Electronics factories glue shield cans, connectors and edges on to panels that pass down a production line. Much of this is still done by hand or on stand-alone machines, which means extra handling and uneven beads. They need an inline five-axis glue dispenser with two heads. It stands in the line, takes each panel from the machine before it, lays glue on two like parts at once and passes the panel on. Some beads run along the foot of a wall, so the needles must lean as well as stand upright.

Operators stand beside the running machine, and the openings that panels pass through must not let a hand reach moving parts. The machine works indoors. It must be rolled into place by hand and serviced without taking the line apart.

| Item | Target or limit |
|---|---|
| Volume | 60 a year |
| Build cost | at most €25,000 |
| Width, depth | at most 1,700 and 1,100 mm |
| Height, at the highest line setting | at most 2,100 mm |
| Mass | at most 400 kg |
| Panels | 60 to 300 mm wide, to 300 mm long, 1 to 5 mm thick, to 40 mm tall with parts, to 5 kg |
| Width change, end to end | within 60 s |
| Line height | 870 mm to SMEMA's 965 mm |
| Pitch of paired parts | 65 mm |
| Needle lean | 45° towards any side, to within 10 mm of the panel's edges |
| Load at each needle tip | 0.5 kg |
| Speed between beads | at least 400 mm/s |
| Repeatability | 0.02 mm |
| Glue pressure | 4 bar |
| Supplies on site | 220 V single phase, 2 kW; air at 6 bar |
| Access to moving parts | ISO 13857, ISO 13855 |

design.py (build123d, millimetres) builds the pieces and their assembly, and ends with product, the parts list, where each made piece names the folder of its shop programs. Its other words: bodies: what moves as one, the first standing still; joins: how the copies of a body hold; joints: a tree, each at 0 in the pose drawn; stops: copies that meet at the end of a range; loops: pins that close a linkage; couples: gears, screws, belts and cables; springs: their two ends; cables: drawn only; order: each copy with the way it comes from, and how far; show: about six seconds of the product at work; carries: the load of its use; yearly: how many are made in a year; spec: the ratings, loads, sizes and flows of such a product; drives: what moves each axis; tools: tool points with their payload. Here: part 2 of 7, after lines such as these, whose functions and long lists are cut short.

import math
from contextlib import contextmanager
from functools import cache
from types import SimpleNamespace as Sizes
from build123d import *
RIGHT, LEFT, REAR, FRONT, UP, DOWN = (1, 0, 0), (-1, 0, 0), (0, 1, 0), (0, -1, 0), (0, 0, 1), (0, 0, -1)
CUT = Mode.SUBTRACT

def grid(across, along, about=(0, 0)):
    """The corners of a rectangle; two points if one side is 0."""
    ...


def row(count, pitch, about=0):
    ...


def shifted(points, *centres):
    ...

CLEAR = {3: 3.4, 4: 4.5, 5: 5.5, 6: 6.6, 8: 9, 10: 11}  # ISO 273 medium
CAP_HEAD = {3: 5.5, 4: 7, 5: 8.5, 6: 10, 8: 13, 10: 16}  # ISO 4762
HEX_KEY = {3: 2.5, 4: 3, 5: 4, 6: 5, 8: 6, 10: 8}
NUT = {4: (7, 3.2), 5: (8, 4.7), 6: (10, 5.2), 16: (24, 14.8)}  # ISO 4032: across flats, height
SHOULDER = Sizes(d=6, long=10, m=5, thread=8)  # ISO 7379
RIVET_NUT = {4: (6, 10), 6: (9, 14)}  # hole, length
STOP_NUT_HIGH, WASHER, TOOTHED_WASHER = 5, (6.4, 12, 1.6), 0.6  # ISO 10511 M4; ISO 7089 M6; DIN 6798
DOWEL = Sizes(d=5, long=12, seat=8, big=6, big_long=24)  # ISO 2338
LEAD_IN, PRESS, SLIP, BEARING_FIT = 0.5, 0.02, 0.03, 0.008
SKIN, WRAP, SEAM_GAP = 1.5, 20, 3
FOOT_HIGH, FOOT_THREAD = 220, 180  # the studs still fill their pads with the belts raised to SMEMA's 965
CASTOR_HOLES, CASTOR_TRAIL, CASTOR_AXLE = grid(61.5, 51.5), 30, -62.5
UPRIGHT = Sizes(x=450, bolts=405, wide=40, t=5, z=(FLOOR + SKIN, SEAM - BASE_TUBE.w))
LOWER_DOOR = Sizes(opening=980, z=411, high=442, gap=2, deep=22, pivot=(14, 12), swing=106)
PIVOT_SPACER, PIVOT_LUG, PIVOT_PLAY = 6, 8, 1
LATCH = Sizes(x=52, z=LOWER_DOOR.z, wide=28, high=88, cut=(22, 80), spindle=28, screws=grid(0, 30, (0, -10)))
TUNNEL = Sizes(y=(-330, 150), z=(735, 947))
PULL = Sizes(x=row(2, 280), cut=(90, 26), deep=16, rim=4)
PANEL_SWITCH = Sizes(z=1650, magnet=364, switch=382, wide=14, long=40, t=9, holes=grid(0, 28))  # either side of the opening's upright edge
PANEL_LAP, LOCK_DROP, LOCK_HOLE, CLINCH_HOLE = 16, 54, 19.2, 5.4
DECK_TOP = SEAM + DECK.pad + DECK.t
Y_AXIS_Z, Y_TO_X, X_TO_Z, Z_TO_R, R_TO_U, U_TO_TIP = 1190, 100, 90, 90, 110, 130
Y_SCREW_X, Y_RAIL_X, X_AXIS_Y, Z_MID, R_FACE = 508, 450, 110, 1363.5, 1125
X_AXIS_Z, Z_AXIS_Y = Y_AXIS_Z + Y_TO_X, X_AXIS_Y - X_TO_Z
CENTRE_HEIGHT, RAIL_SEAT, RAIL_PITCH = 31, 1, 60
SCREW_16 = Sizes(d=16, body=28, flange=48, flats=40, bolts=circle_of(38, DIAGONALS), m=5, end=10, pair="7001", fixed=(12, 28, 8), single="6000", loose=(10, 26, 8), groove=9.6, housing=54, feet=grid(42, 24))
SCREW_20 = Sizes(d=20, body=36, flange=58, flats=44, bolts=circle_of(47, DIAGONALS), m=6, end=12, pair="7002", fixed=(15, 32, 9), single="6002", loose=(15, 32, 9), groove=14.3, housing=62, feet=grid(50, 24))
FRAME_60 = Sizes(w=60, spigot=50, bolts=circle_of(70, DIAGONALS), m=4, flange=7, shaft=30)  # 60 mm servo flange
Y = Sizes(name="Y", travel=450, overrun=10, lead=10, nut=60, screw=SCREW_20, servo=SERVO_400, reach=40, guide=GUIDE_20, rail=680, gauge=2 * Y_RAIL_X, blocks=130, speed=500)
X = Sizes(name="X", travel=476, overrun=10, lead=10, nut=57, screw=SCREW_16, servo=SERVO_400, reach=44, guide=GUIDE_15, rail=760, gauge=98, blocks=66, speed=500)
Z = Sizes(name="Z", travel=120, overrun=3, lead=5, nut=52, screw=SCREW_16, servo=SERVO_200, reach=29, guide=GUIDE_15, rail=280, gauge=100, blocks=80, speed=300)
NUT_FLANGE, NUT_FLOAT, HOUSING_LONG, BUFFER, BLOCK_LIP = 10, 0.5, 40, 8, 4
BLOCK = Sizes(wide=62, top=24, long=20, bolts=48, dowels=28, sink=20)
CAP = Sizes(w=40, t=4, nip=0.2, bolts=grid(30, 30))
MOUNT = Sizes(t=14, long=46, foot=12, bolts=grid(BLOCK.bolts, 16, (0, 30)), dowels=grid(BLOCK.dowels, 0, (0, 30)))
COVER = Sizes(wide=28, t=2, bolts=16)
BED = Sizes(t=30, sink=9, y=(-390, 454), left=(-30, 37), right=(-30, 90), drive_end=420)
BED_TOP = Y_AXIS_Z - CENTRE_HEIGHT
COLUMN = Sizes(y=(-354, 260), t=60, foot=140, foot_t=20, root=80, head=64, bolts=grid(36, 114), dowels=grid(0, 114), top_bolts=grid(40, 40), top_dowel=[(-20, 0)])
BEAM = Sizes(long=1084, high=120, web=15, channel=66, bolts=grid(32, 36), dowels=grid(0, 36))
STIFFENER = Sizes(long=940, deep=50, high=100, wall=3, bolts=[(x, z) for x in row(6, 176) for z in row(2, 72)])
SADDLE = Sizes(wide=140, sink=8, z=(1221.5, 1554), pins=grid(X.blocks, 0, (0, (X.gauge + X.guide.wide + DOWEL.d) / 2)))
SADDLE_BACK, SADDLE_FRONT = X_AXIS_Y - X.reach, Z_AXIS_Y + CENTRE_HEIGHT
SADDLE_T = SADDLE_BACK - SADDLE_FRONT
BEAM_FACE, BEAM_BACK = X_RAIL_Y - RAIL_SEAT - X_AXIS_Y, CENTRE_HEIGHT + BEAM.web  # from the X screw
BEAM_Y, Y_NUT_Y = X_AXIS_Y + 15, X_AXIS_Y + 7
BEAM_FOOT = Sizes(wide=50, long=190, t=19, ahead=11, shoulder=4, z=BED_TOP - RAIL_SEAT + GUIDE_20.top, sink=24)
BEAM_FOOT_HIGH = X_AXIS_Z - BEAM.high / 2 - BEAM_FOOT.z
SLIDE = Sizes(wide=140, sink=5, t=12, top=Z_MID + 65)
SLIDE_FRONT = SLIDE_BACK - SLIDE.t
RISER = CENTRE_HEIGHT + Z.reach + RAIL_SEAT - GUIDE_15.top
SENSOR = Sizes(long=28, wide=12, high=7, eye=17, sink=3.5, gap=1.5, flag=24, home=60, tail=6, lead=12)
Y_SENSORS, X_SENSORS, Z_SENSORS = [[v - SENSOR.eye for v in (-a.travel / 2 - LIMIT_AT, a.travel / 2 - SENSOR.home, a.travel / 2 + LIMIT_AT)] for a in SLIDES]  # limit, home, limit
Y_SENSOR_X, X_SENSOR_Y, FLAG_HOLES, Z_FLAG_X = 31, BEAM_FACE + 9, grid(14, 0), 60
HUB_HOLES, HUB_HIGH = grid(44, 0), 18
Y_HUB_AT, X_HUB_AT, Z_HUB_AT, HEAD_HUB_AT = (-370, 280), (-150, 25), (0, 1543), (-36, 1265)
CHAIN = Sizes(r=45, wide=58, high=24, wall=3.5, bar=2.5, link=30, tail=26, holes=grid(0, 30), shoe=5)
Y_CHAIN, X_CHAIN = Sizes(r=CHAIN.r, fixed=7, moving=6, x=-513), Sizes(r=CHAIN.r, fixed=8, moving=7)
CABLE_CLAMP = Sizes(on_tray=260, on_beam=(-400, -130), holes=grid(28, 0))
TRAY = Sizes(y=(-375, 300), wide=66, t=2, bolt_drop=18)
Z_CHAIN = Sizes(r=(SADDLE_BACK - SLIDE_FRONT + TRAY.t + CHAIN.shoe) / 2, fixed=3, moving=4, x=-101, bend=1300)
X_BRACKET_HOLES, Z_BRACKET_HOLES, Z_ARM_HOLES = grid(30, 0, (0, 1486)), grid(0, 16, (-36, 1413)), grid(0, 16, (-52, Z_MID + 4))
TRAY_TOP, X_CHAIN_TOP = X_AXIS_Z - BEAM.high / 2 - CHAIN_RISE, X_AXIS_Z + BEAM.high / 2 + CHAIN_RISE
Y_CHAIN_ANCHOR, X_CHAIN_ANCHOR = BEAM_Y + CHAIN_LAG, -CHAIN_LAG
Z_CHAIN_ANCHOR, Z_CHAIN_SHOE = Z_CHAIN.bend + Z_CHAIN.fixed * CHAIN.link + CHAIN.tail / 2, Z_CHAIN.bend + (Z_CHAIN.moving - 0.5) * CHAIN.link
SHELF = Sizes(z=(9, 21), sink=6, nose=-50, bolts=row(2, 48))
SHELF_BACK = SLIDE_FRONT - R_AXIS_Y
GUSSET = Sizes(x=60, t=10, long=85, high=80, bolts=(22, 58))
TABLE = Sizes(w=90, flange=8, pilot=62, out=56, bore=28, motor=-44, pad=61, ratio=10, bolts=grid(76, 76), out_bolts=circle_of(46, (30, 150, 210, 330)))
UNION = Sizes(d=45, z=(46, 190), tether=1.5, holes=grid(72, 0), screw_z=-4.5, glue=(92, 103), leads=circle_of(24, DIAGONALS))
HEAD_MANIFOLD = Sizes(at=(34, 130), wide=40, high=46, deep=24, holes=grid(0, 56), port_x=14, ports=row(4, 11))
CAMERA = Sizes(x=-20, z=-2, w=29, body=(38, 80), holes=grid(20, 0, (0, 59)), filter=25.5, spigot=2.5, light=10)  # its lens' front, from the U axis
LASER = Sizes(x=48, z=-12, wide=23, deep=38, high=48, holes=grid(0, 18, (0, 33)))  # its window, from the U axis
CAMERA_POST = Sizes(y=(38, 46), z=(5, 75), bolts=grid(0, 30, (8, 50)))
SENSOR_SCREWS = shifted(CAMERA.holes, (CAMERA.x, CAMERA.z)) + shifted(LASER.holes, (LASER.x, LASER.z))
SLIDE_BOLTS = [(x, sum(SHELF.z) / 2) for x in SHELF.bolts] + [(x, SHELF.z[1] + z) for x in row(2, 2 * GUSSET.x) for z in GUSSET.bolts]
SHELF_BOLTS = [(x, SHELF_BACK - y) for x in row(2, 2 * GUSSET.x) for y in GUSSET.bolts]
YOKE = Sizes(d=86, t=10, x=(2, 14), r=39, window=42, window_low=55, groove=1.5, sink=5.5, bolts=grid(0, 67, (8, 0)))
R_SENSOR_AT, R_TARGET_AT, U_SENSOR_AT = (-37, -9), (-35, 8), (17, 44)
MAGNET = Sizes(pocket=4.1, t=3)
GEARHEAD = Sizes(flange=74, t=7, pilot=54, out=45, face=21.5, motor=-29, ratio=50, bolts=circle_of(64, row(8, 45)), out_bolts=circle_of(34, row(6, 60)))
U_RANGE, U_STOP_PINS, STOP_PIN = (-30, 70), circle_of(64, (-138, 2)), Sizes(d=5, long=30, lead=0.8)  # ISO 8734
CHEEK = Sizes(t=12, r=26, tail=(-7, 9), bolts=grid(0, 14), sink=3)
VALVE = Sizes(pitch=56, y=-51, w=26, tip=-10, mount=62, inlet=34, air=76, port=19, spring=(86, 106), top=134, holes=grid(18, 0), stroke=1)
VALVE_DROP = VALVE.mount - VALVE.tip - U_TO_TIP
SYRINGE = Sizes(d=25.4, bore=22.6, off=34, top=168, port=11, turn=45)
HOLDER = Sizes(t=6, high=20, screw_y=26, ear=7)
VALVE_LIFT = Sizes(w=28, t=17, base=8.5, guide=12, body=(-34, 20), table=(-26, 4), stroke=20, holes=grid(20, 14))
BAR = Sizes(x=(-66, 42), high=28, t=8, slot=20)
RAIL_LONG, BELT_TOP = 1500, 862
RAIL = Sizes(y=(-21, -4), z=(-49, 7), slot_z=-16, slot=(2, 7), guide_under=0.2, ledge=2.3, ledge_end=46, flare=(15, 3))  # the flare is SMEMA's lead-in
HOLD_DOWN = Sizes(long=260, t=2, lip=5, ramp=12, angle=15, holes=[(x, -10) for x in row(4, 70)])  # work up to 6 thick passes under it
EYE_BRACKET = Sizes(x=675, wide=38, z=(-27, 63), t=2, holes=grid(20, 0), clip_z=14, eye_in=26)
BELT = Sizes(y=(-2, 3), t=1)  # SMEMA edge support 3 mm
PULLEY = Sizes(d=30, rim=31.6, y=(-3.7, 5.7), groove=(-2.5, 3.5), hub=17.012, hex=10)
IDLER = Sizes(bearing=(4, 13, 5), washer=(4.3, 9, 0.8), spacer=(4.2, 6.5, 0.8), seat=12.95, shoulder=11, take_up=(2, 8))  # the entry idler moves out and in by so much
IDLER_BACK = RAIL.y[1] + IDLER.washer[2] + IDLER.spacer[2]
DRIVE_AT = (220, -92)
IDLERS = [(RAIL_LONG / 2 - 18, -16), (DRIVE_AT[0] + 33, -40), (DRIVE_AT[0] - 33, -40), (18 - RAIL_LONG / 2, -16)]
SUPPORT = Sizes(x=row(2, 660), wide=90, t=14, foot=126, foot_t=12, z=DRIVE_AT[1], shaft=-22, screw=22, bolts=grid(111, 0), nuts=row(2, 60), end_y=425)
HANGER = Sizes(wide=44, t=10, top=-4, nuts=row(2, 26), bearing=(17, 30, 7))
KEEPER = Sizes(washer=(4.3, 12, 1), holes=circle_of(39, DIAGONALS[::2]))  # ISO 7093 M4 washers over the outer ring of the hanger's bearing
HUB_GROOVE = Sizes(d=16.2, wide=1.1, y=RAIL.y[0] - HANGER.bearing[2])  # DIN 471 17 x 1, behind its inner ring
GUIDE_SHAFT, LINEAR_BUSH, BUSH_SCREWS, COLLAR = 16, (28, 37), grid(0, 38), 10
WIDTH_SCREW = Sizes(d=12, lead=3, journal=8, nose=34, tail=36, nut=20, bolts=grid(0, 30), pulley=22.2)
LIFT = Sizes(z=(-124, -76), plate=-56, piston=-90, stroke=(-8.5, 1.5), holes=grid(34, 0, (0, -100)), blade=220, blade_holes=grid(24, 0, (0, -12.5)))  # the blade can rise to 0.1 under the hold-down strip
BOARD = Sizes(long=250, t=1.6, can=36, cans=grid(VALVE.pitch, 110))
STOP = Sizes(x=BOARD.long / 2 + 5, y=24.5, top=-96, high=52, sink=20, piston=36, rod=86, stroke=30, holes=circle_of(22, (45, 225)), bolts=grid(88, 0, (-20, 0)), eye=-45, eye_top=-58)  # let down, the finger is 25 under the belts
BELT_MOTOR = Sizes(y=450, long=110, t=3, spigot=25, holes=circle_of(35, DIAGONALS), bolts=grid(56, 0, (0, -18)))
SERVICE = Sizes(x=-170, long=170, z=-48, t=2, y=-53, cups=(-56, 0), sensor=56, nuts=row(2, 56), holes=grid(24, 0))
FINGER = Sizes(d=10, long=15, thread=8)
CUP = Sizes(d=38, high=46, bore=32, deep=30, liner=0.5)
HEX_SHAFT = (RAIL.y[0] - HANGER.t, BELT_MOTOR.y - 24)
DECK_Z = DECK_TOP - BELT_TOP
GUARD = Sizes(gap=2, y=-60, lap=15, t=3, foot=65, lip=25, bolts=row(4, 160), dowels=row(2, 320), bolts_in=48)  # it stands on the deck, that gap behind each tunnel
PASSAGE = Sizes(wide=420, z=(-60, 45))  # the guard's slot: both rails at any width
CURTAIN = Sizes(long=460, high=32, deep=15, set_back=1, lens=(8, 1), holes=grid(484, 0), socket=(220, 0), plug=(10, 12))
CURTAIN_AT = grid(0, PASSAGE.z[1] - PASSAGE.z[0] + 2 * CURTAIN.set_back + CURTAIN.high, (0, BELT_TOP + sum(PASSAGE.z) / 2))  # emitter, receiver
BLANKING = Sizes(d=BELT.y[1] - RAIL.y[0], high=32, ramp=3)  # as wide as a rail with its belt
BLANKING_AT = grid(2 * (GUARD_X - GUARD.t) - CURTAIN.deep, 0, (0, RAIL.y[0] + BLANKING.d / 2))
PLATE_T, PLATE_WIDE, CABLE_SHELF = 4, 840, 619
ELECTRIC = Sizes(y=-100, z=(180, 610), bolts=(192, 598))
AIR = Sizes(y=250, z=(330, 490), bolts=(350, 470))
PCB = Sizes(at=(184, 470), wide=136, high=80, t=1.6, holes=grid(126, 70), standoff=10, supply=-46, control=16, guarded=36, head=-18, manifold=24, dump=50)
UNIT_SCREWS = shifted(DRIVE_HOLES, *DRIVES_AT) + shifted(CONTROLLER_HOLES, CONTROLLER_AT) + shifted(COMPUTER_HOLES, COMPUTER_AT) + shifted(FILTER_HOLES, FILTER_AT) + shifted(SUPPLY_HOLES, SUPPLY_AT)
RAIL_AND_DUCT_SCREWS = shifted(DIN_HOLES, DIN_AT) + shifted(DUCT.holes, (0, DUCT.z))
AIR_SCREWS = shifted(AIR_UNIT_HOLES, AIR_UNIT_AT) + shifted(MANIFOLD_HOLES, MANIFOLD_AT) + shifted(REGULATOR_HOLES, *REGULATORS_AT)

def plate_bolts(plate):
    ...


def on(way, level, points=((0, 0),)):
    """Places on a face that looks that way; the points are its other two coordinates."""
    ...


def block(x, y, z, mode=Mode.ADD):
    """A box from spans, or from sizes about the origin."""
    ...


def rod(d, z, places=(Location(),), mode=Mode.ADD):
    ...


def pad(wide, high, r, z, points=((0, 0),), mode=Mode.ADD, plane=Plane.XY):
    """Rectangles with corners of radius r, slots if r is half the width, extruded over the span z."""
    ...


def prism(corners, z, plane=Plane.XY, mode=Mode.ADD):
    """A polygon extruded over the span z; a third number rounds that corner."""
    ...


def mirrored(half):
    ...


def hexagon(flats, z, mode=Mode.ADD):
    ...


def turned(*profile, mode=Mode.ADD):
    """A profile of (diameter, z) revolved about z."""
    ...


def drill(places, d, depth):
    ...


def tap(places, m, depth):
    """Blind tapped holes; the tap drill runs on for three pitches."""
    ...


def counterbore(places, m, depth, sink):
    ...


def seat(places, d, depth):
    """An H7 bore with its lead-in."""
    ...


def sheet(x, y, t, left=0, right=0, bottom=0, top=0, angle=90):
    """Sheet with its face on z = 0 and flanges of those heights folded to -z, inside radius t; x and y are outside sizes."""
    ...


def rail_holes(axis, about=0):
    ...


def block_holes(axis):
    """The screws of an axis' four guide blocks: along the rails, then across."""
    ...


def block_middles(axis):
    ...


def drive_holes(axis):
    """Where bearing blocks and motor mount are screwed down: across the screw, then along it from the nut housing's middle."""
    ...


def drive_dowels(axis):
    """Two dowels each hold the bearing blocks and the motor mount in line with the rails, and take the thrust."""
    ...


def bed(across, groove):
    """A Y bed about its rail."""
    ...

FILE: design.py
@cache
def make_right_bed():
    """The inner wall of its groove is the datum of Y."""
    with BuildPart() as piece:
        bed(BED.right, (-Y.guide.w / 2, Y.guide.w / 2 + 1))
        prism([(40, BED.drive_end, 10), (BED.right[1], BED.drive_end), (BED.right[1], BED.y[1]), (40, BED.y[1])], (-BED.t, 0), mode=CUT)  # room for the hood's post
        tap(on(UP, 0, shifted(drive_holes(Y), (Y_SCREW_X - Y_RAIL_X, Y_NUT_Y))), 5, 12)
        seat(on(UP, 0, shifted(drive_dowels(Y), (Y_SCREW_X - Y_RAIL_X, Y_NUT_Y))), DOWEL.d - PRESS, DOWEL.seat)
    return piece.part


@cache
def make_beam_foot():
    """Its shoulder bears on the guide blocks' datum sides, and two dowels square the beam to it."""
    with BuildPart() as piece:
        front, rear = row(2, BEAM_FOOT.long, -BEAM_FOOT.ahead)
        half = BEAM_BACK + X_AXIS_Y - BEAM_Y
        block(BEAM_FOOT.wide, (front, rear), (0, BEAM_FOOT.t))
        block(BEAM_FOOT.wide, 2 * half, (0, BEAM_FOOT_HIGH))
        block((Y.guide.wide / 2, BEAM_FOOT.wide / 2), (front, rear), (-BEAM_FOOT.shoulder, 0))
        drill(on(UP, BEAM_FOOT.t, [(x, y - BEAM_FOOT.ahead) for y, x in shifted(Y.guide.holes, *grid(Y.blocks, 0))]), CLEAR[5], BEAM_FOOT.t)
        counterbore(on(DOWN, 0, BEAM.bolts), 6, BEAM_FOOT_HIGH, BEAM_FOOT.sink)
        seat(on(UP, BEAM_FOOT_HIGH, BEAM.dowels), DOWEL.d + SLIP, DOWEL.seat)
        tap(on(RIGHT, BEAM_FOOT.wide / 2, shifted(FLAG_HOLES, (0, BEAM_FOOT.t))), 3, 8)
    return piece.part


@cache
def make_beam():
    """About the X screw, which lies in the channel between the two rails."""
    with BuildPart() as piece:
        half = BEAM.high / 2
        block(BEAM.long, (BEAM_FACE, BEAM_BACK), BEAM.high)
        block(BEAM.long, (BEAM_FACE, CENTRE_HEIGHT), BEAM.channel, CUT)
        for z in row(2, X.gauge):
            block(BEAM.long, (BEAM_FACE, BEAM_FACE + RAIL_SEAT), (z - X.guide.w / 2, z + X.guide.w / 2 + 1), CUT)
            tap(on(FRONT, BEAM_FACE + RAIL_SEAT, [(x, z) for x in rail_holes(X)]), 4, 12)
        drill(on(FRONT, CENTRE_HEIGHT, [(x, z) for z, x in drive_holes(X)]), 5, BEAM.web)
        seat(on(FRONT, CENTRE_HEIGHT, [(x, z) for z, x in drive_dowels(X)]), DOWEL.d - PRESS, DOWEL.seat)
        tap(on(DOWN, -half, shifted(BEAM.bolts, *grid(Y.gauge, 0, (0, BEAM_Y - X_AXIS_Y)))), 6, 14)
        seat(on(DOWN, -half, shifted(BEAM.dowels, *grid(Y.gauge, 0, (0, BEAM_Y - X_AXIS_Y)))), DOWEL.d - PRESS, DOWEL.seat)
        nut_screws = shifted(Y.screw.feet, (Y_SCREW_X, Y_NUT_Y - X_AXIS_Y))
        drill(on(DOWN, -half, nut_screws), CLEAR[5], half)
        drill(on(UP, half, nut_screws), 10.5, half)  # way for the driver
        tap(on(DOWN, -half, [(Y_CHAIN.x + x, Y_NUT_Y - X_AXIS_Y) for _, x in CHAIN.holes]), 4, 9)
        tap(on(DOWN, -half, [(x, X_SENSOR_Y) for x in X_SENSORS]), 3, 6)
        tap(on(UP, half, shifted(CHAIN.holes, (X_CHAIN_ANCHOR, BEAM_Y - X_AXIS_Y))), 4, 9)
        tap(on(UP, half, shifted(CABLE_CLAMP.holes, *[(x, BEAM_Y - X_AXIS_Y) for x in CABLE_CLAMP.on_beam])), 4, 9)
        tap(on(DOWN, -half, shifted(HUB_HOLES, X_HUB_AT)), 4, 9)
        tap(on(REAR, BEAM_BACK, STIFFENER.bolts), 5, 11)
    return piece.part


@cache
def make_beam_stiffener():
    """A box section on the beam's back, against the lag of its undriven end."""
    with BuildPart() as piece:
        wall = STIFFENER.wall
        block(STIFFENER.long, STIFFENER.deep, STIFFENER.high)
        block(STIFFENER.long, STIFFENER.deep - 2 * wall, STIFFENER.high - 2 * wall, CUT)
        drill(on(FRONT, -STIFFENER.deep / 2, STIFFENER.bolts), CLEAR[5], wall)
        drill(on(REAR, STIFFENER.deep / 2, STIFFENER.bolts), 10.5, wall)  # way for screw and driver
    return piece.part


@cache
def make_saddle():
    """About the X screw's height; the Z axis is built on its front face, y = 0, and two pins in its back lie on the upper guide blocks."""
    with BuildPart() as piece:
        mid = Z_MID - X_AXIS_Z
        heights = [z - X_AXIS_Z for z in SADDLE.z]
        block(SADDLE.wide, (0, SADDLE_T), heights)
        for x in row(2, Z.gauge):
            block((x - Z.guide.w / 2 - (x > 0), x + Z.guide.w / 2 + (x < 0)), (0, RAIL_SEAT), heights, CUT)
            drill(on(FRONT, 0, [(x, z) for z in rail_holes(Z, mid)]), 4, SADDLE_T)
        counterbore(on(FRONT, 0, block_holes(X)), 4, SADDLE_T, SADDLE.sink)
        counterbore(on(FRONT, 0, [(x, z) for z, x in X.screw.feet]), 5, SADDLE_T, SADDLE.sink)
        drill(on(FRONT, 0, [(x, mid - z) for x, z in drive_holes(Z)]), 5, SADDLE_T)
        seat(on(FRONT, 0, [(x, mid - z) for x, z in drive_dowels(Z)]), DOWEL.d - PRESS, SADDLE_T)
        seat(on(REAR, SADDLE_T, SADDLE.pins), DOWEL.d - PRESS, SADDLE_T)
        drill(on(REAR, SADDLE_T, shifted(X_BRACKET_HOLES + Z_BRACKET_HOLES + shifted(HUB_HOLES, Z_HUB_AT), (0, -X_AXIS_Z))), 4, SADDLE_T)
        tap(on(RIGHT, SADDLE.wide / 2, [(SADDLE_T / 2, mid + z) for z in Z_SENSORS]), 3, 7)
        tap(on(DOWN, heights[0], shifted(FLAG_HOLES, (0, SADDLE_T / 2))), 3, 8)
    return piece.part


def bearing_block(bearing, deep, long):
    """The lip faces the thread, at z = BLOCK_LIP; the bearings go in from the other side."""
    middle = BLOCK_LIP - BLOCK.long / 2
    block(BLOCK.wide, (-CENTRE_HEIGHT, BLOCK.top), (BLOCK_LIP - long, BLOCK_LIP))
    seat(on(DOWN, BLOCK_LIP - long), bearing[1], deep)
    drill(on(UP, BLOCK_LIP), bearing[1] - 5, long)
    counterbore(on(REAR, BLOCK.top, grid(BLOCK.bolts, 0, (0, middle))), 5, BLOCK.top + CENTRE_HEIGHT, BLOCK.sink)
    tap(on(REAR, BLOCK.top, grid(COVER.bolts, 0, (0, middle))), 3, 5)
    seat(on(FRONT, -CENTRE_HEIGHT, grid(BLOCK.dowels, 0, (0, middle))), DOWEL.d + SLIP, DOWEL.seat)


def fixed_block(screw):
    """The pair of bearings stands a little proud, so that the cap clamps their outer rings."""
    deep = 2 * screw.fixed[2] - CAP.nip
    bearing_block(screw.fixed, deep, deep + BLOCK_LIP)
    tap(on(DOWN, -deep, CAP.bolts), 3, 7)


def bearing_cap(screw):
    pad(CAP.w, CAP.w, 4, (-CAP.t, 0))
    drill(on(UP, 0), screw.fixed[1] - 5, CAP.t)
    drill(on(UP, 0, CAP.bolts), CLEAR[3], CAP.t)


def nut_housing(axis):
    screw = axis.screw
    block(screw.housing, (-screw.flats / 2 - 1, axis.reach), HOUSING_LONG)
    pad(COVER.wide + 3, 2 * (axis.reach - BLOCK.top + 1), 0, HOUSING_LONG, [(0, axis.reach)], CUT)  # the screw's cover passes here
    seat(on(DOWN, -HOUSING_LONG / 2), screw.body + NUT_FLOAT, HOUSING_LONG)  # the nut finds the screw's line before it is tightened
    tap(on(DOWN, -HOUSING_LONG / 2, screw.bolts), screw.m, 12)
    tap(on(REAR, axis.reach, screw.feet), 5, 11)


def screw_cover(axis):
    first, last = block_middles(axis)
    pad(COVER.wide, last - first + BLOCK.long - 2, 2, (0, COVER.t), [(0, (first + last) / 2)])
    drill(on(UP, COVER.t, shifted(grid(COVER.bolts, 0), (0, first), (0, last))), CLEAR[3], COVER.t)


@cache
def make_fixed_block_16():
    with BuildPart() as piece:
        fixed_block(SCREW_16)
    return piece.part


@cache
def make_fixed_block_20():
    with BuildPart() as piece:
        fixed_block(SCREW_20)
    return piece.part


@cache
def make_floating_block_16():
    with BuildPart() as piece:
        bearing_block(SCREW_16.loose, BLOCK.long - BLOCK_LIP + 1, BLOCK.long)
    return piece.part


@cache
def make_floating_block_20():
    with BuildPart() as piece:
        bearing_block(SCREW_20.loose, BLOCK.long - BLOCK_LIP + 1, BLOCK.long)
    return piece.part


@cache
def make_bearing_cap_16():
    with BuildPart() as piece:
        bearing_cap(SCREW_16)
    return piece.part


@cache
def make_bearing_cap_20():
    with BuildPart() as piece:
        bearing_cap(SCREW_20)
    return piece.part


@cache
def make_motor_mount():
    with BuildPart() as piece:
        block(BLOCK.wide, 2 * CENTRE_HEIGHT, (0, MOUNT.t))
        block(BLOCK.wide, (-CENTRE_HEIGHT, MOUNT.foot - CENTRE_HEIGHT), (0, MOUNT.long))
        seat(on(DOWN, 0), FRAME_60.spigot, 4)
        drill(on(DOWN, 0), 36, MOUNT.t)
        tap(on(DOWN, 0, FRAME_60.bolts[2:]), 4, 11)
        drill(on(DOWN, 0, FRAME_60.bolts[:2]), 4, MOUNT.t)
        drill(on(FRONT, -CENTRE_HEIGHT, MOUNT.bolts), CLEAR[5], MOUNT.foot)
        seat(on(FRONT, -CENTRE_HEIGHT, MOUNT.dowels), DOWEL.d + SLIP, MOUNT.foot)
    return piece.part


@cache
def make_y_nut_housing():
    with BuildPart() as piece:
        nut_housing(Y)
    return piece.part


@cache
def make_x_nut_housing():
    with BuildPart() as piece:
        nut_housing(X)
    return piece.part


@cache
def make_z_nut_housing():
    with BuildPart() as piece:
        nut_housing(Z)
    return piece.part


@cache
def make_y_screw_cover():
    with BuildPart() as piece:
        screw_cover(Y)
    return piece.part


@cache
def make_x_screw_cover():
    with BuildPart() as piece:
        screw_cover(X)
    return piece.part


@cache
def make_z_screw_cover():
    with BuildPart() as piece:
        screw_cover(Z)
    return piece.part


@cache
def make_y_flag():
    with BuildPart() as piece:
        drop = BEAM_FOOT.z + BEAM_FOOT.t - BED_TOP - SENSOR.high - SENSOR.gap
        sheet(SENSOR.flag, (-drop, 6), SKIN, bottom=18)
        drill(on(UP, 0, FLAG_HOLES), CLEAR[3], SKIN)
    return piece.part


@cache
def make_x_flag():
    with BuildPart() as piece:
        pad(SENSOR.flag, 58, 2, (-SKIN, 0), [(0, 23)])
        drill(on(UP, 0, FLAG_HOLES), CLEAR[3], SKIN)
    return piece.part


@cache
def make_z_flag():
    with BuildPart() as piece:
        sheet(SENSOR.flag, (-6, SADDLE.wide / 2 + SENSOR.high + SENSOR.gap + SKIN - Z_FLAG_X), SKIN, top=SADDLE_BACK - SLIDE_FRONT)
        drill(on(UP, 0, FLAG_HOLES), CLEAR[3], SKIN)
    return piece.part


@cache
def make_chain_tray():
    with BuildPart() as piece:
        sheet((-TRAY.wide, 0), TRAY.y, TRAY.t, right=30)
        drill(on(RIGHT, 0, [(y, -TRAY.bolt_drop) for y in COLUMN.y]), CLEAR[5], TRAY.t)
        middle = Y_CHAIN.x + Y_RAIL_X + COLUMN.t / 2
        drill(on(UP, 0, [(middle + x, Y_CHAIN_ANCHOR) for _, x in CHAIN.holes] + [(middle, CABLE_CLAMP.on_tray + y) for y, _ in CABLE_CLAMP.holes]), CLEAR[4], TRAY.t)
    return piece.part


@cache
def make_x_chain_bracket():
    with BuildPart() as piece:
        sheet(50, (SADDLE_BACK - BEAM_Y, CHAIN.wide / 2), TRAY.t, bottom=28)
        drill(on(UP, 0, CHAIN.holes), CLEAR[4], TRAY.t)
        drill(on(FRONT, SADDLE_BACK - BEAM_Y, [(x, X_CHAIN_TOP - z) for x, z in X_BRACKET_HOLES]), CLEAR[4], TRAY.t)
    return piece.part


def chain_plate(holes, height):
    """Reaches from its two screws out to the Z chain."""
    x, z = holes[0][0], (holes[0][1] + holes[1][1]) / 2
    left, low, high = Z_CHAIN.x - CHAIN.wide / 2, min(z, height) - 15, max(z, height) + 15
    prism([(left, low, 3), (x + 8, low, 3), (x + 8, high, 3), (left, high, 3)], (-TRAY.t, 0))
    drill(on(UP, 0, holes + [(Z_CHAIN.x + u, height) for _, u in CHAIN.holes]), CLEAR[4], TRAY.t)


@cache
def make_z_chain_bracket():
    with BuildPart() as piece:
        chain_plate(Z_BRACKET_HOLES, Z_CHAIN_ANCHOR)
    return piece.part


@cache
def make_z_chain_arm():
    with BuildPart() as piece:
        chain_plate(Z_ARM_HOLES, Z_CHAIN_SHOE)
    return piece.part


# ---- Z slide and head
@cache
def make_z_riser():
    with BuildPart() as piece:
        pad(Z.blocks + 40, Z.guide.wide, 3, (0, RISER))
        pad(40, 20, 6, (0, RISER), mode=CUT)
        drill(on(UP, RISER, shifted(Z.guide.holes, *grid(Z.blocks, 0))), CLEAR[4], RISER)
    return piece.part


@cache
def make_z_slide():
    """About the Z nut; its front face is y = 0."""
    with BuildPart() as piece:
        low = R_FACE - Z_MID
        block(SLIDE.wide, (0, SLIDE.t), (low + SHELF.z[0], SLIDE.top - Z_MID))
        pad(80, 56, 10, (-SLIDE.t, 0), [(0, low + 62)], CUT, Plane.XZ)
        counterbore(on(FRONT, 0, [(x, z) for z, x in block_holes(Z)]), 4, SLIDE.t, SLIDE.sink)
        counterbore(on(FRONT, 0, Z.screw.feet), 5, SLIDE.t, SLIDE.sink)
        counterbore(on(REAR, SLIDE.t, shifted(SLIDE_BOLTS, (0, low))), 5, SLIDE.t, SHELF.sink)
        drill(on(FRONT, 0, shifted(Z_ARM_HOLES + shifted(HUB_HOLES, HEAD_HUB_AT), (0, -Z_MID))), 4, SLIDE.t)
        drill(on(FRONT, 0, shifted(HEAD_MANIFOLD.holes, (HEAD_MANIFOLD.at[0], low + HEAD_MANIFOLD.at[1]))), 4, SLIDE.t)
        drill(on(FRONT, 0, [(Z_FLAG_X, z) for z, _ in FLAG_HOLES]), 3, SLIDE.t)
    return piece.part


@cache
def make_shelf():
    with BuildPart() as piece:
        low, top = SHELF.z
        prism(mirrored([(SLIDE.wide / 2, SHELF_BACK), (SLIDE.wide / 2, SHELF.nose, 12)]), SHELF.z)
        seat(on(UP, top), TABLE.pilot, top - low)
        drill(on(UP, top, TABLE.bolts), 5, top - low)
        drill(on(DOWN, low, [R_SENSOR_AT]), 3, top - low)
        counterbore(on(DOWN, low, SHELF_BOLTS), 5, top - low, SHELF.sink)
        tap(on(REAR, SHELF_BACK, [(x, (low + top) / 2) for x in SHELF.bolts]), 5, 12)
    return piece.part


@cache
def make_gusset():
    with BuildPart() as piece:
        prism([(0, 0), (-GUSSET.long, 0), (-GUSSET.long, 14), (-18, GUSSET.high), (0, GUSSET.high)], GUSSET.t, Plane.YZ)
        tap(on(DOWN, 0, [(0, -y) for y in GUSSET.bolts]), 5, 12)
        tap(on(REAR, 0, [(0, z) for z in GUSSET.bolts]), 5, 12)
    return piece.part


@cache
def make_camera_post():
    """About the U axis; a groove squares it on the yoke arm's rear edge, and it holds camera and laser behind the valves."""
    with BuildPart() as piece:
        (front, rear), (low, top) = CAMERA_POST.y, CAMERA_POST.z
        left, right = CAMERA.x - 16, LASER.x + 12
        prism([(-2, low), (right, low), (right, 38), (18, top), (left, top), (left, 40)], (-rear, -front), Plane.XZ)
        block((YOKE.x[0], YOKE.x[1] + 0.1), (front, YOKE.r), CAMERA_POST.z, CUT)
        drill(on(REAR, rear, SENSOR_SCREWS), CLEAR[3], rear - front)
        drill(on(REAR, rear, CAMERA_POST.bolts), CLEAR[4], rear - front)
    return piece.part


@cache
def make_yoke_disc():
    """A recess centres it on the rotary table; a groove squares the arm."""
    with BuildPart() as piece:
        rod(YOKE.d, (-YOKE.t, 1))
        seat(on(UP, 1), TABLE.out, 1)
        drill(on(UP, 0), TABLE.bore, YOKE.t)
        block((YOKE.x[0], YOKE.x[1] + 0.1), YOKE.d, (-YOKE.t, YOKE.groove - YOKE.t), CUT)
        drill(on(UP, 0, TABLE.out_bolts), CLEAR[4], YOKE.t)
        counterbore(on(UP, 1, YOKE.bolts), 5, YOKE.t + 1, YOKE.sink)
        drill(on(UP, 1, [R_TARGET_AT]), MAGNET.pocket, MAGNET.t)
        drill(on(UP, 1, [R_SENSOR_AT]), CAP_HEAD[3] + 0.7, YOKE.t + 1)  # way to the home sensor's screw
        drill(on(LEFT, -YOKE.d / 2, [(0, UNION.screw_z)]), 4, YOKE.d / 2)  # a set screw drives the union's stem
        drill(on(LEFT, -YOKE.d / 2, [(0, UNION.screw_z)]), CLEAR[4], 17)
    return piece.part


@cache
def make_yoke_arm():
    """About the U axis; hoses and cables come down between its prongs."""
    with BuildPart() as piece:
        top, gap = R_TO_U - YOKE.t + YOKE.groove, YOKE.window / 2
        prism(mirrored([(YOKE.r, 0), (YOKE.r, top), (gap, top), (gap, YOKE.window_low, 10)]), YOKE.x, Plane.YZ)
        rod(2 * YOKE.r, YOKE.x, on(RIGHT, 0))
        thick = YOKE.x[1] - YOKE.x[0]
        seat(on(LEFT, YOKE.x[0]), GEARHEAD.pilot, thick)
        drill(on(LEFT, YOKE.x[0], GEARHEAD.bolts + [U_SENSOR_AT]), 3, thick)
        seat(on(RIGHT, YOKE.x[1], U_STOP_PINS), STOP_PIN.d - PRESS, thick)
        tap(on(UP, top, YOKE.bolts), 5, 14)
        tap(on(REAR, YOKE.r, CAMERA_POST.bolts), 4, 10)
    return piece.part


@cache
def make_tilt_cheek():
    """Its tail carries the valve bar and swings between the stop pins; its nose holds the magnet for the home sensor."""
    with BuildPart() as piece:
        rod(2 * CHEEK.r, CHEEK.t, on(RIGHT, 0))
        block(CHEEK.t, CHEEK.tail, (VALVE_DROP - BAR.high / 2, 0))
        block(CHEEK.t, 8, (0, U_SENSOR_AT[1] + 4))
        fillet([e for e in piece.edges().filter_by(Axis.X) if abs(math.hypot(e.center().Y, e.center().Z) - CHEEK.r) < 0.01 and abs(e.center().Y) < 10], 5.5)
        seat(on(LEFT, -CHEEK.t / 2), GEARHEAD.out, 1.5)
        drill(on(LEFT, -CHEEK.t / 2, [(0, U_SENSOR_AT[1])]), MAGNET.pocket, MAGNET.t)
        drill(on(RIGHT, CHEEK.t / 2, GEARHEAD.out_bolts), CLEAR[3], CHEEK.t)
        counterbore(on(REAR, CHEEK.tail[1], shifted(CHEEK.bolts, (0, VALVE_DROP))), 4, CHEEK.tail[1] - CHEEK.tail[0], CHEEK.sink)
    return piece.part


@cache
def make_valve_bar():
    """Slots set the left valve to the pitch of the work."""
    with BuildPart() as piece:
        across, along = (2 * v for v in VALVE_LIFT.holes[-1])
        block(BAR.x, (-BAR.t, 0), BAR.high)
        drill(on(REAR, 0, shifted(CHEEK.bolts, (VALVE.pitch / 2, 0))), 4, BAR.t)
        drill(on(REAR, 0, shifted(VALVE_LIFT.holes, (VALVE.pitch / 2, 0))), CLEAR[4], BAR.t)
        pad(across + BAR.slot + CLEAR[4], CLEAR[4], CLEAR[4] / 2, (0, BAR.t), grid(0, along, (-(VALVE.pitch + BAR.slot) / 2, 0)), CUT, Plane.XZ)
    return piece.part


@cache
def make_syringe_holder():
    """About the valve's axis: a tongue behind the valve and a slit ring round the syringe."""
    with BuildPart() as piece:
        back, ring = VALVE.w / 2, SYRINGE.d / 2 + 4.5
        near, far = SYRINGE.off - HOLDER.ear, SYRINGE.off + HOLDER.ear
        prism([(-back, back), (SYRINGE.off - ring, back), (SYRINGE.off - ring, -ring, 16), (SYRINGE.off + ring, -ring, 16), (SYRINGE.off + ring, 8, 10), (far, back + HOLDER.t, 6),
               (far, HOLDER.screw_y + 5), (near, HOLDER.screw_y + 5), (near, back + HOLDER.t, 5.5), (-back, back + HOLDER.t)], HOLDER.high)
        fillet(piece.edges().filter_by(Axis.Z).sort_by_distance((SYRINGE.off - ring, back, 0))[0], 3.2)
        seat(on(UP, HOLDER.high / 2, [(SYRINGE.off, 0)]), SYRINGE.d, HOLDER.high)
        block((SYRINGE.off - 1, SYRINGE.off + 1), (0, HOLDER.screw_y + 5), HOLDER.high, CUT)
        drill(on(RIGHT, far, [(HOLDER.screw_y, 0)]), CLEAR[3], HOLDER.ear)
        drill(on(RIGHT, SYRINGE.off, [(HOLDER.screw_y, 0)]), 3, HOLDER.ear + 1)
        drill(on(REAR, back + HOLDER.t, VALVE.holes), CLEAR[3], HOLDER.t)
    return piece.part


# ---- Conveyor
def take_up_slot(hand):
    """The ends of the slot that the entry idler is drawn along to tension the belt."""
    x, z = IDLERS[-1]
    return [(hand * (x - IDLER.take_up[0]), z), (hand * (x + IDLER.take_up[1]), z)]


def conveyor_rail(hand):
    """An extrusion, open above, with a T-slot outside, and a belt ledge under a side guide inside."""
    (outer, inner), (low, top), slot, (flare_long, flare_deep) = RAIL.y, RAIL.z, RAIL.slot_z, RAIL.flare
    prism([(outer, low, 1), (inner, low, 1), (inner, -5), (RAIL.ledge, -5), (RAIL.ledge, -BELT.t), (inner, -BELT.t), (inner, RAIL.guide_under), (0, RAIL.guide_under),
           (0, top), (outer, top, 1)], RAIL_LONG, Plane.YZ)
    block(RAIL_LONG, (outer, outer + RAIL.slot[0]), (slot - 2.6, slot + 2.6), CUT)
    block(RAIL_LONG, [outer + y for y in RAIL.slot], (slot - 5, slot + 5), CUT)
    pad(2 * RAIL.ledge_end, 5, 2.5, (-inner, -RAIL.ledge), grid(RAIL_LONG, 0, (0, -3)), CUT, Plane.XZ)  # room for the end pulleys
    for end in (1, -1):
        prism([(end * (RAIL_LONG / 2 - flare_long), 0), (end * RAIL_LONG / 2, 0), (end * RAIL_LONG / 2, -flare_deep)], (0, top), mode=CUT)
    drill(on(REAR, inner, [(hand * x, z) for x, z in IDLERS[:-1]]), 4, inner - outer)
    (x0, z), (x1, _) = take_up_slot(hand)
    pad(abs(x1 - x0) + 5, 5, 2.5, (-inner, -outer - RAIL.slot[1]), [((x0 + x1) / 2, z)], CUT, Plane.XZ)
    tap(on(UP, top, HOLD_DOWN.holes + BLANKING_AT), 4, 9)


@cache
def make_front_conveyor_rail():
    with BuildPart() as piece:
        conveyor_rail(1)
    return piece.part


@cache
def make_rear_conveyor_rail():
    with BuildPart() as piece:
        conveyor_rail(-1)
    return piece.part


def support(top):
    """Stands on the deck, with seats for a guide shaft and a width screw's bush."""
    half, foot = SUPPORT.wide / 2, DECK_Z + SUPPORT.foot_t
    prism(mirrored([(SUPPORT.foot / 2, DECK_Z), (SUPPORT.foot / 2, foot), (half, foot, 5.5), (half, top, 6)]), SUPPORT.t, Plane.XZ)
    seat(on(REAR, SUPPORT.t / 2, [(SUPPORT.shaft, SUPPORT.z)]), GUIDE_SHAFT, SUPPORT.t)
    seat(on(REAR, SUPPORT.t / 2, [(SUPPORT.screw, SUPPORT.z)]), 12, SUPPORT.t)
    drill(on(DOWN, DECK_Z, SUPPORT.bolts), CLEAR[5], SUPPORT.foot_t)
    drill(on(LEFT, -half, [(0, SUPPORT.z)]), 5, half + SUPPORT.shaft)


@cache
def make_front_support():
    with BuildPart() as piece:
        support(HANGER.top)
        drill(on(REAR, SUPPORT.t / 2, [(x, RAIL.slot_z) for x in SUPPORT.nuts]), CLEAR[4], SUPPORT.t)
    return piece.part


@cache
def make_end_block():
    with BuildPart() as piece:
        support(SUPPORT.z + 20)
    return piece.part


@cache
def make_moving_support():
    with BuildPart() as piece:
        low = DECK_Z + SENSOR.high + 1  # it passes over the width's home sensor
        pad(SUPPORT.wide, HANGER.top - low, 6, SUPPORT.t, [(0, (HANGER.top + low) / 2)], plane=Plane.XZ)
        seat(on(REAR, SUPPORT.t / 2, [(SUPPORT.shaft, SUPPORT.z)]), LINEAR_BUSH[0], SUPPORT.t)
        seat(on(REAR, SUPPORT.t / 2, [(SUPPORT.screw, SUPPORT.z)]), WIDTH_SCREW.nut, SUPPORT.t)
        drill(on(REAR, SUPPORT.t / 2, shifted(WIDTH_SCREW.bolts, (SUPPORT.screw, SUPPORT.z)) + shifted(BUSH_SCREWS, (SUPPORT.shaft, SUPPORT.z))), 4, SUPPORT.t)
        drill(on(REAR, SUPPORT.t / 2, [(x, RAIL.slot_z) for x in SUPPORT.nuts]), CLEAR[4], SUPPORT.t)
    return piece.part


def hanger(low):
    pad(HANGER.wide, HANGER.top - low, 5, (0, HANGER.t), [(0, (HANGER.top + low) / 2)], plane=Plane.XZ)
    drill(on(REAR, 0, [(x, RAIL.slot_z) for x in HANGER.nuts]), CLEAR[4], HANGER.t)


@cache
def make_drive_hanger():
    with BuildPart() as piece:
        hanger(DRIVE_AT[1] - 22)
        seat(on(REAR, 0, [(0, DRIVE_AT[1])]), HANGER.bearing[1] - PRESS / 2, HANGER.bearing[2])
        drill(on(REAR, 0, [(0, DRIVE_AT[1])]), HANGER.bearing[1] - 4, HANGER.t)
        drill(on(REAR, 0, shifted(KEEPER.holes, (0, DRIVE_AT[1]))), 4, HANGER.t)
    return piece.part


@cache
def make_lift_hanger():
    with BuildPart() as piece:
        hanger(LIFT.z[0] + 8)
        drill(on(REAR, 0, LIFT.holes), 4, HANGER.t)
    return piece.part


def pulley_rim():
    (y0, y1), (g0, g1) = PULLEY.y, PULLEY.groove
    return (PULLEY.rim, y0), (PULLEY.rim, g0), (PULLEY.d, g0), (PULLEY.d, g1), (PULLEY.rim, g1), (PULLEY.rim, y1)

@cache
def make_idler_pulley():
    """Its shoulder lies between bearing and rail, so it is captive."""
    with BuildPart() as piece:
        low, top = PULLEY.y
        turned((IDLER.shoulder, low), *pulley_rim(), (IDLER.seat + 2 * LEAD_IN, top), (IDLER.seat, top - LEAD_IN), (IDLER.seat, IDLER_BACK), (IDLER.shoulder, IDLER_BACK))
    return piece.part


@cache
def make_drive_pulley():
    """Its hub is held in the hanger's bearing between a shoulder and a circlip; the hexagon shaft slides through it."""
    with BuildPart() as piece:
        neck, end = RAIL.y[0], RAIL.y[0] - HANGER.t
        groove = (PULLEY.hub, HUB_GROOVE.y - HUB_GROOVE.wide), (HUB_GROOVE.d, HUB_GROOVE.y - HUB_GROOVE.wide), (HUB_GROOVE.d, HUB_GROOVE.y), (PULLEY.hub, HUB_GROOVE.y)
        turned((0, end), (PULLEY.hub - 1, end), (PULLEY.hub, end + LEAD_IN), *groove, (PULLEY.hub, neck), (20, neck), (20, PULLEY.y[0]), *pulley_rim(), (0, PULLEY.y[1]))
        hexagon(PULLEY.hex + 0.1, (end, PULLEY.y[1]), CUT)
    return piece.part


@cache
def make_hexagon_shaft():
    with BuildPart() as piece:
        hexagon(PULLEY.hex, HEX_SHAFT)
    return piece.part


@cache
def make_guide_shaft():
    with BuildPart() as piece:
        rod(GUIDE_SHAFT, (RAIL.y[0] - SUPPORT.t, SUPPORT.end_y + SUPPORT.t))
        chamfer(piece.edges().filter_by(GeomType.CIRCLE), LEAD_IN)
    return piece.part


@cache
def make_hold_down_strip():
    """The work is clamped up against it; its ends are ramped for a bowed panel. Drawn as seen from below."""
    with BuildPart() as piece:
        sheet(HOLD_DOWN.long, (-HOLD_DOWN.lip, -RAIL.y[0] - 1), HOLD_DOWN.t, left=HOLD_DOWN.ramp, right=HOLD_DOWN.ramp, angle=HOLD_DOWN.angle)
        drill(on(UP, 0, [(x, -y) for x, y in HOLD_DOWN.holes]), CLEAR[4], HOLD_DOWN.t)
    return piece.part


@cache
def make_clamp_blade():
    with BuildPart() as piece:
        sheet(LIFT.blade, (-HOLD_DOWN.lip, -RAIL.y[0] - 1), SKIN, bottom=RAIL.z[1] - BOARD.t - LIFT.plate)
        drill(on(UP, 0, [(x, -y) for x, y in LIFT.blade_holes]), CLEAR[4], SKIN)
    return piece.part


@cache
def make_stop_stand():
    with BuildPart() as piece:
        foot, middle = DECK_Z + SUPPORT.foot_t, (STOP.bolts[0][0] + STOP.bolts[1][0]) / 2
        prism([(middle + c[0], *c[1:]) for c in ((52, DECK_Z), (52, foot), (33, foot, 5.5), (33, STOP.top), (0, STOP.top, 5.5), (0, STOP.eye_top),
                                                  (-33, STOP.eye_top), (-33, foot, 5.5), (-52, foot), (-52, DECK_Z))], 24, Plane.XZ)
        drill(on(DOWN, DECK_Z, STOP.bolts), CLEAR[5], SUPPORT.foot_t)
        tap(on(UP, STOP.top, STOP.holes) + on(UP, STOP.eye_top, [(STOP.eye, 0)]), 3, 10)
    return piece.part


@cache
def make_stop_finger():
    with BuildPart() as piece:
        turned((0, 0), (FINGER.d, 0), (FINGER.d, FINGER.long - 1), (FINGER.d - 2, FINGER.long), (0, FINGER.long))
        tap(on(DOWN, 0), 4, FINGER.thread)
    return piece.part


@cache
def make_belt_motor_bracket():
    """Wide holes let the motor be lined up with the hexagon shaft."""
    with BuildPart() as piece:
        sheet(72, (DECK_Z - DRIVE_AT[1], 26), BELT_MOTOR.t, bottom=28)
        drill(on(UP, 0), BELT_MOTOR.spigot + 1, BELT_MOTOR.t)
        drill(on(UP, 0, BELT_MOTOR.holes), CLEAR[3] + 0.2, BELT_MOTOR.t)
        drill(on(FRONT, DECK_Z - DRIVE_AT[1], BELT_MOTOR.bolts), CLEAR[5], BELT_MOTOR.t)
    return piece.part


def eye_bracket():
    sheet(EYE_BRACKET.wide, EYE_BRACKET.z, EYE_BRACKET.t, top=44)
    drill(on(UP, 0, shifted(EYE_BRACKET.holes, (0, RAIL.slot_z))), CLEAR[4], EYE_BRACKET.t)
    drill(on(REAR, EYE_BRACKET.z[1], shifted(EYE_BRACKET.holes, (0, -EYE_BRACKET.eye_in))), CLEAR[4], EYE_BRACKET.t)


@cache
def make_entry_bracket():
    with BuildPart() as piece:
        eye_bracket()
        drill(on(UP, 0, shifted(EYE_BRACKET.holes, (0, EYE_BRACKET.clip_z))), CLEAR[4], EYE_BRACKET.t)
    return piece.part


@cache
def make_exit_bracket():
    with BuildPart() as piece:
        eye_bracket()
    return piece.part


@cache
def make_service_shelf():
    with BuildPart() as piece:
        sheet(SERVICE.long, (-RAIL.y[0], -SERVICE.y + 24), SERVICE.t, bottom=40)
        drill(on(UP, 0, [(x, -SERVICE.y) for x in SERVICE.cups] + shifted(SERVICE.holes, (SERVICE.sensor, -SERVICE.y))), CLEAR[4], SERVICE.t)
        drill(on(FRONT, -RAIL.y[0], [(x, SERVICE.z - RAIL.slot_z) for x in SERVICE.nuts]), CLEAR[4], SERVICE.t)
    return piece.part


@cache
def make_service_cup():
    """One catches purged glue, the other holds the wiping sponge."""
    with BuildPart() as piece:
        rod(CUP.d, (0, CUP.high))
        drill(on(UP, CUP.high), CUP.bore, CUP.deep)
        tap(on(DOWN, 0), 4, 8)
    return piece.part


@cache
def make_tunnel_guard():
    """Closes the hood's tunnel down to the conveyor's passage."""
    with BuildPart() as piece:
        low, top = PASSAGE.z
        sheet(2 * (GUARD.y - TUNNEL.y[0] + GUARD.lap), (DECK_TOP, TUNNEL.z[1] + GUARD.lap), GUARD.t, bottom=GUARD.foot, top=GUARD.lip)
        pad(PASSAGE.wide, top - low, GUARD.t, (-GUARD.t, 0), [(0, BELT_TOP + (low + top) / 2)], CUT)
        drill(on(UP, 0, shifted(CURTAIN.holes, *CURTAIN_AT)), 4, GUARD.t)
        drill(on(FRONT, DECK_TOP, [(x, -GUARD.bolts_in) for x in GUARD.bolts + GUARD.dowels]), CLEAR[5], GUARD.t)
    return piece.part


@cache
def make_blanking_post():
    """Fills a rail's shadow in the light curtain; its foot is ramped over the work's edge."""
    with BuildPart() as piece:
        turned((CLEAR[4], 0), (BLANKING.d - 2 * BLANKING.ramp, 0), (BLANKING.d, BLANKING.ramp), (BLANKING.d, BLANKING.high), (CLEAR[4], BLANKING.high))
    return piece.part


# ---- Electrics
@cache
def make_electrical_plate():
    with BuildPart() as piece:
        pad(PLATE_WIDE, ELECTRIC.z[1] - ELECTRIC.z[0], 5, (-PLATE_T, 0), [(0, sum(ELECTRIC.z) / 2)])
        drill(on(UP, 0, plate_bolts(ELECTRIC)), CLEAR[5], PLATE_T)
        drill(on(UP, 0, UNIT_SCREWS + RAIL_AND_DUCT_SCREWS), 4, PLATE_T)
        drill(on(UP, 0, shifted(PCB.holes, PCB.at)), 3, PLATE_T)
    return piece.part


@cache
def make_air_plate():
    with BuildPart() as piece:
        pad(PLATE_WIDE, AIR.z[1] - AIR.z[0], 5, (-PLATE_T, 0), [(0, sum(AIR.z) / 2)])
        drill(on(UP, 0, plate_bolts(AIR)), CLEAR[5], PLATE_T)
        drill(on(UP, 0, AIR_SCREWS), 4, PLATE_T)
    return piece.part


@cache
def make_solenoid_board():
    with BuildPart() as piece:
        pad(PCB.wide, PCB.high, 0, (0, PCB.t))
        drill(on(UP, PCB.t, PCB.holes), 3.2, PCB.t)
    return piece.part


# ---- Standard parts
@cache
def make_cap_screw(m, long):
    head = CAP_HEAD[m]
    with BuildPart() as piece:
        turned((0, -long), (m - 0.8, -long), (m, 0.4 - long), (m, 0), (head, 0), (head, 0.9 * m), (head - 0.2 * m, m), (0, m))
        hexagon(HEX_KEY[m], (0.45 * m, m), CUT)
    return piece.part


@cache
def make_button_screw(m, long):
    with BuildPart() as piece:
        turned((0, -long), (m - 0.8, -long), (m, 0.4 - long), (m, 0), (1.9 * m, 0), (1.9 * m, 0.1 * m), (1.5 * m, 0.38 * m), (0.85 * m, 0.55 * m), (0, 0.55 * m))
        hexagon((m + 1) / 2, (0.2 * m, m), CUT)
    return piece.part


@cache
def make_set_screw(m, long):
    with BuildPart() as piece:
        turned((0, -long), (m - 1.5, -long), (m, 0.75 - long), (m, 0), (0, 0))
        hexagon(m / 2, (-3, 0), CUT)
    return piece.part


@cache
def make_nut(m):
    with BuildPart() as piece:
        hexagon(NUT[m][0], (0, NUT[m][1]))
        Hole(m / 2)
    return piece.part


@cache
def make_stop_nut(m):
    with BuildPart() as piece:
        hexagon(NUT[m][0], (0, NUT[m][1]))
        turned((0, NUT[m][1]), (NUT[m][0] - 0.4, NUT[m][1]), (NUT[m][0] - 1.4, STOP_NUT_HIGH), (0, STOP_NUT_HIGH))
        Hole(m / 2)
    return piece.part


@cache
def make_magnet(d, t):
    with BuildPart() as piece:
        rod(d, (0, t))
        chamfer(piece.edges().filter_by(GeomType.CIRCLE), 0.2)
    return piece.part


@cache
def make_stud(m, long):
    with BuildPart() as piece:
        turned((0, 0), (m, 0), (m, long - 0.4), (m - 0.8, long), (0, long))
    return piece.part


@cache
def make_dowel(d, long):
    with BuildPart() as piece:
        rod(d, (0, long))
        chamfer(piece.edges().filter_by(GeomType.CIRCLE), 0.4)
    return piece.part


@cache
def make_inner_ring(bore, outside, wide):
    land = bore + 0.32 * (outside - bore)
    with BuildPart() as piece:
        turned((bore, 0), (land, 0), (land, 0.3 * wide), (land - 1.6, wide / 2), (land, 0.7 * wide), (land, wide), (bore, wide))
    return piece.part


@cache
def make_outer_ring(bore, outside, wide):
    inside, race = bore + 0.32 * (outside - bore) + 0.1, outside - 0.3 * (outside - bore)
    with BuildPart() as piece:
        turned((inside, 0.3), (race, 0.3), (race, 0), (outside, 0), (outside, wide), (race, wide), (race, wide - 0.3), (inside, wide - 0.3),
               (inside, 0.7 * wide), (inside - 1.6, wide / 2), (inside, 0.3 * wide))
    return piece.part


def ring(outside, inside, z):
    rod(outside, z)
    rod(inside, z, mode=CUT)


@cache
def make_washer(bore, outside, t):
    with BuildPart() as piece:
        ring(outside, bore, (0, t))
    return piece.part


@cache
def make_stop_pin():
    with BuildPart() as piece:
        turned((0, 0), (STOP_PIN.d - 2 * STOP_PIN.lead * math.tan(math.radians(15)), 0), (STOP_PIN.d, STOP_PIN.lead), (STOP_PIN.d, STOP_PIN.long), (0, STOP_PIN.long))
        fillet(piece.edges().filter_by(GeomType.CIRCLE).sort_by(Axis.Z)[-1], 0.4)
    return piece.part


@cache
def make_diamond_pin():
    """Its head locates across the line to the round dowel only."""
    with BuildPart() as piece:
        rod(DOWEL.big, DOWEL.big_long)
        chamfer(piece.edges().filter_by(GeomType.CIRCLE), 0.4)
        for side in (1, -1):
            prism([(-4, side * 0.5), (0, side * 2.2), (4, side * 0.5), (4, side * 4), (-4, side * 4)], (0, DOWEL.big_long / 2), mode=CUT)
    return piece.part


@cache
def make_clinch_nut():
    with BuildPart() as piece:
        ring(7.9, 4, (0, 2))
        ring(CLINCH_HOLE, 4, (-0.9, 0))
    return piece.part


@cache
def make_toothed_washer():
    with BuildPart() as piece:
        ring(10, 5.3, (0, TOOTHED_WASHER))
    return piece.part


def rivet_nut(m):
    hole, long = RIVET_NUT[m]
    turned((m, -long), (hole + 0.04, -long), (hole + 0.04, 0.02 - LEAD_IN), (hole + 2 * LEAD_IN, 0), (m, 0))


@cache
def make_rivet_nut_m4():
    with BuildPart() as piece:
        rivet_nut(4)
    return piece.part


@cache
def make_rivet_nut_m6():
    with BuildPart() as piece:
        rivet_nut(6)
    return piece.part


@cache
def make_earth_lug():
    with BuildPart() as piece:
        block((0, 12), 5, (0, 1))
        ring(10, 5.3, (0, 1))
        rod(5, (9, 18), on(RIGHT, 0, [(0, 2.6)]))
    return piece.part


@cache
def make_shoulder_screw():
    with BuildPart() as piece:
        turned((0, -SHOULDER.thread), (SHOULDER.m, -SHOULDER.thread), (SHOULDER.m, 0), (SHOULDER.d, 0), (SHOULDER.d, SHOULDER.long), (10, SHOULDER.long), (10, SHOULDER.long + 4.5), (0, SHOULDER.long + 4.5))
        hexagon(3, (SHOULDER.long + 2, SHOULDER.long + 5), CUT)
    return piece.part


@cache
def make_pivot_spacer():
    with BuildPart() as piece:
        ring(12, SHOULDER.d + 0.2, (0, PIVOT_SPACER))
    return piece.part


@cache
def make_slot_nut():
    with BuildPart() as piece:
        block(12, 9.5, (-4, 0))
        drill(on(UP, 0), 4, 4)
    return piece.part


@cache
def make_board_standoff():
    with BuildPart() as piece:
        hexagon(5.5, (0, PCB.standoff))
        rod(3, (-6, 0))
        drill(on(UP, PCB.standoff), 3, 7)
    return piece.part


# ---- Bought cabinet fittings
@cache
def make_levelling_foot():
    with BuildPart() as piece:
        turned((0, 0), (80, 0), (82, 2), (82, 10), (74, 17), (50, 24), (28, 28), (24, 36), (16, 38), (16, FOOT_HIGH), (0, FOOT_HIGH))
    return piece.part


@cache
def make_castor_plate():
    with BuildPart() as piece:
        pad(77, 67, 6, (-2.5, 0))
        rod(50, (-7, 0))
        rod(12, (-15, 0))
        rod(20, (-16, -14.1))
        drill(on(UP, 0, CASTOR_HOLES), 8.4, 3)
    return piece.part


@cache
def make_castor_fork():
    with BuildPart() as piece:
        ring(52, 12.1, (-14, -7))
        for side in (1, -1):
            prism([(20, -11), (-20, -11), (-CASTOR_TRAIL - 14, CASTOR_AXLE - 10, 8), (12 - CASTOR_TRAIL, CASTOR_AXLE - 10, 8)], (side * 16, side * 18.5), Plane.XZ)
        axle = on(REAR, 0, [(-CASTOR_TRAIL, CASTOR_AXLE)])
        rod(8, 37, axle)
        for side in (1, -1):
            rod(14, (side * 18.5, side * 23), axle)
    return piece.part


@cache
def make_castor_wheel():
    with BuildPart() as piece:
        rod(75, 28)
        fillet(piece.edges().filter_by(GeomType.CIRCLE), 5)
        drill(on(UP, 14) + on(DOWN, -14), 54, 4)
        ring(22, 8.1, 31.6)
    return piece.part


@cache
def make_latch_housing():
    with BuildPart() as piece:
        pad(LATCH.wide, LATCH.high, LATCH.wide / 2, (0, 2))
        pad(LATCH.cut[0] - 0.4, LATCH.cut[1] - 0.4, LATCH.cut[0] / 2, (-14, 0))
        rod(14, (0, 4.5), on(UP, 0, [(0, -30)]))
        block(1.5, (-34, -26), (2.5, 4.5), CUT)
        drill(on(UP, 2, [(0, LATCH.spindle)]), 8.1, 16)
        drill(on(DOWN, -14, LATCH.screws), 4, 8)
    return piece.part


@cache
def make_latch_clamp():
    with BuildPart() as piece:
        pad(LATCH.wide + 2, LATCH.high, LATCH.wide / 2 + 1, (-17, -SKIN))
        pad(*LATCH.cut, LATCH.cut[0] / 2, (-14, 0), mode=CUT)
        drill(on(UP, 0, [(0, LATCH.spindle)]), 8.4, 17)
        drill(on(UP, 0, LATCH.screws), CLEAR[4], 17)
    return piece.part


@cache
def make_latch_lever():
    with BuildPart() as piece:
        pad(18, 56, 9, (2.05, 4.5), [(0, -18)])
        rod(8, (-30, 3))
    return piece.part


@cache
def make_latch_cam():
    with BuildPart() as piece:
        behind = -LOWER_DOOR.deep - UPRIGHT.t
        pad(52, 18, 9, (behind - 3, behind), [(17, 0)])
        ring(14, 8, (behind - 3, -17.05))
    return piece.part


@cache
def make_panel_lock():
    with BuildPart() as piece:
        turned((0, -16), (19, -16), (19, 0), (24, 0), (22, 3), (0, 3))
        block(2, 9, (0, 3), CUT)
    return piece.part


@cache
def make_panel_lock_cam():
    with BuildPart() as piece:
        edge = LOCK_DROP - PANEL_LAP - 0.6
        hexagon(24, (-19, -SKIN))
        prism([(0, -19), (edge, -19), (edge, -6), (edge + 12, -6), (edge + 12, -2 * SKIN), (edge, -2 * SKIN), (edge, -SKIN - 0.2), (edge - 3, -SKIN - 0.2), (edge - 3, -16), (0, -16)], 18, Plane.YZ)
        drill(on(UP, 0), 19, 16.6)
    return piece.part


@cache
def make_panel_pull():
    with BuildPart() as piece:
        wide, high = PULL.cut
        pad(wide + 2 * PULL.rim, high + 2 * PULL.rim, 5, (0, 1))
        pad(wide - 0.3, high - 0.3, 3, (-PULL.deep, 0))
        prism(mirrored([(high / 2 - 0.5, -10), (high / 2 + 0.5, -SKIN - 0.1)]), 30, Plane.YZ)
        pad(wide - 4, high - 4, 2, (2 - PULL.deep, 1), mode=CUT)
    return piece.part


def guard_sensor():
    pad(PANEL_SWITCH.wide, PANEL_SWITCH.long, 2, (0, PANEL_SWITCH.t))
    drill(on(DOWN, 0, PANEL_SWITCH.holes), CLEAR[4], PANEL_SWITCH.t)


@cache
def make_panel_switch():
    with BuildPart() as piece:
        guard_sensor()
    return piece.part


@cache
def make_panel_magnet():
    with BuildPart() as piece:
        guard_sensor()
    return piece.part
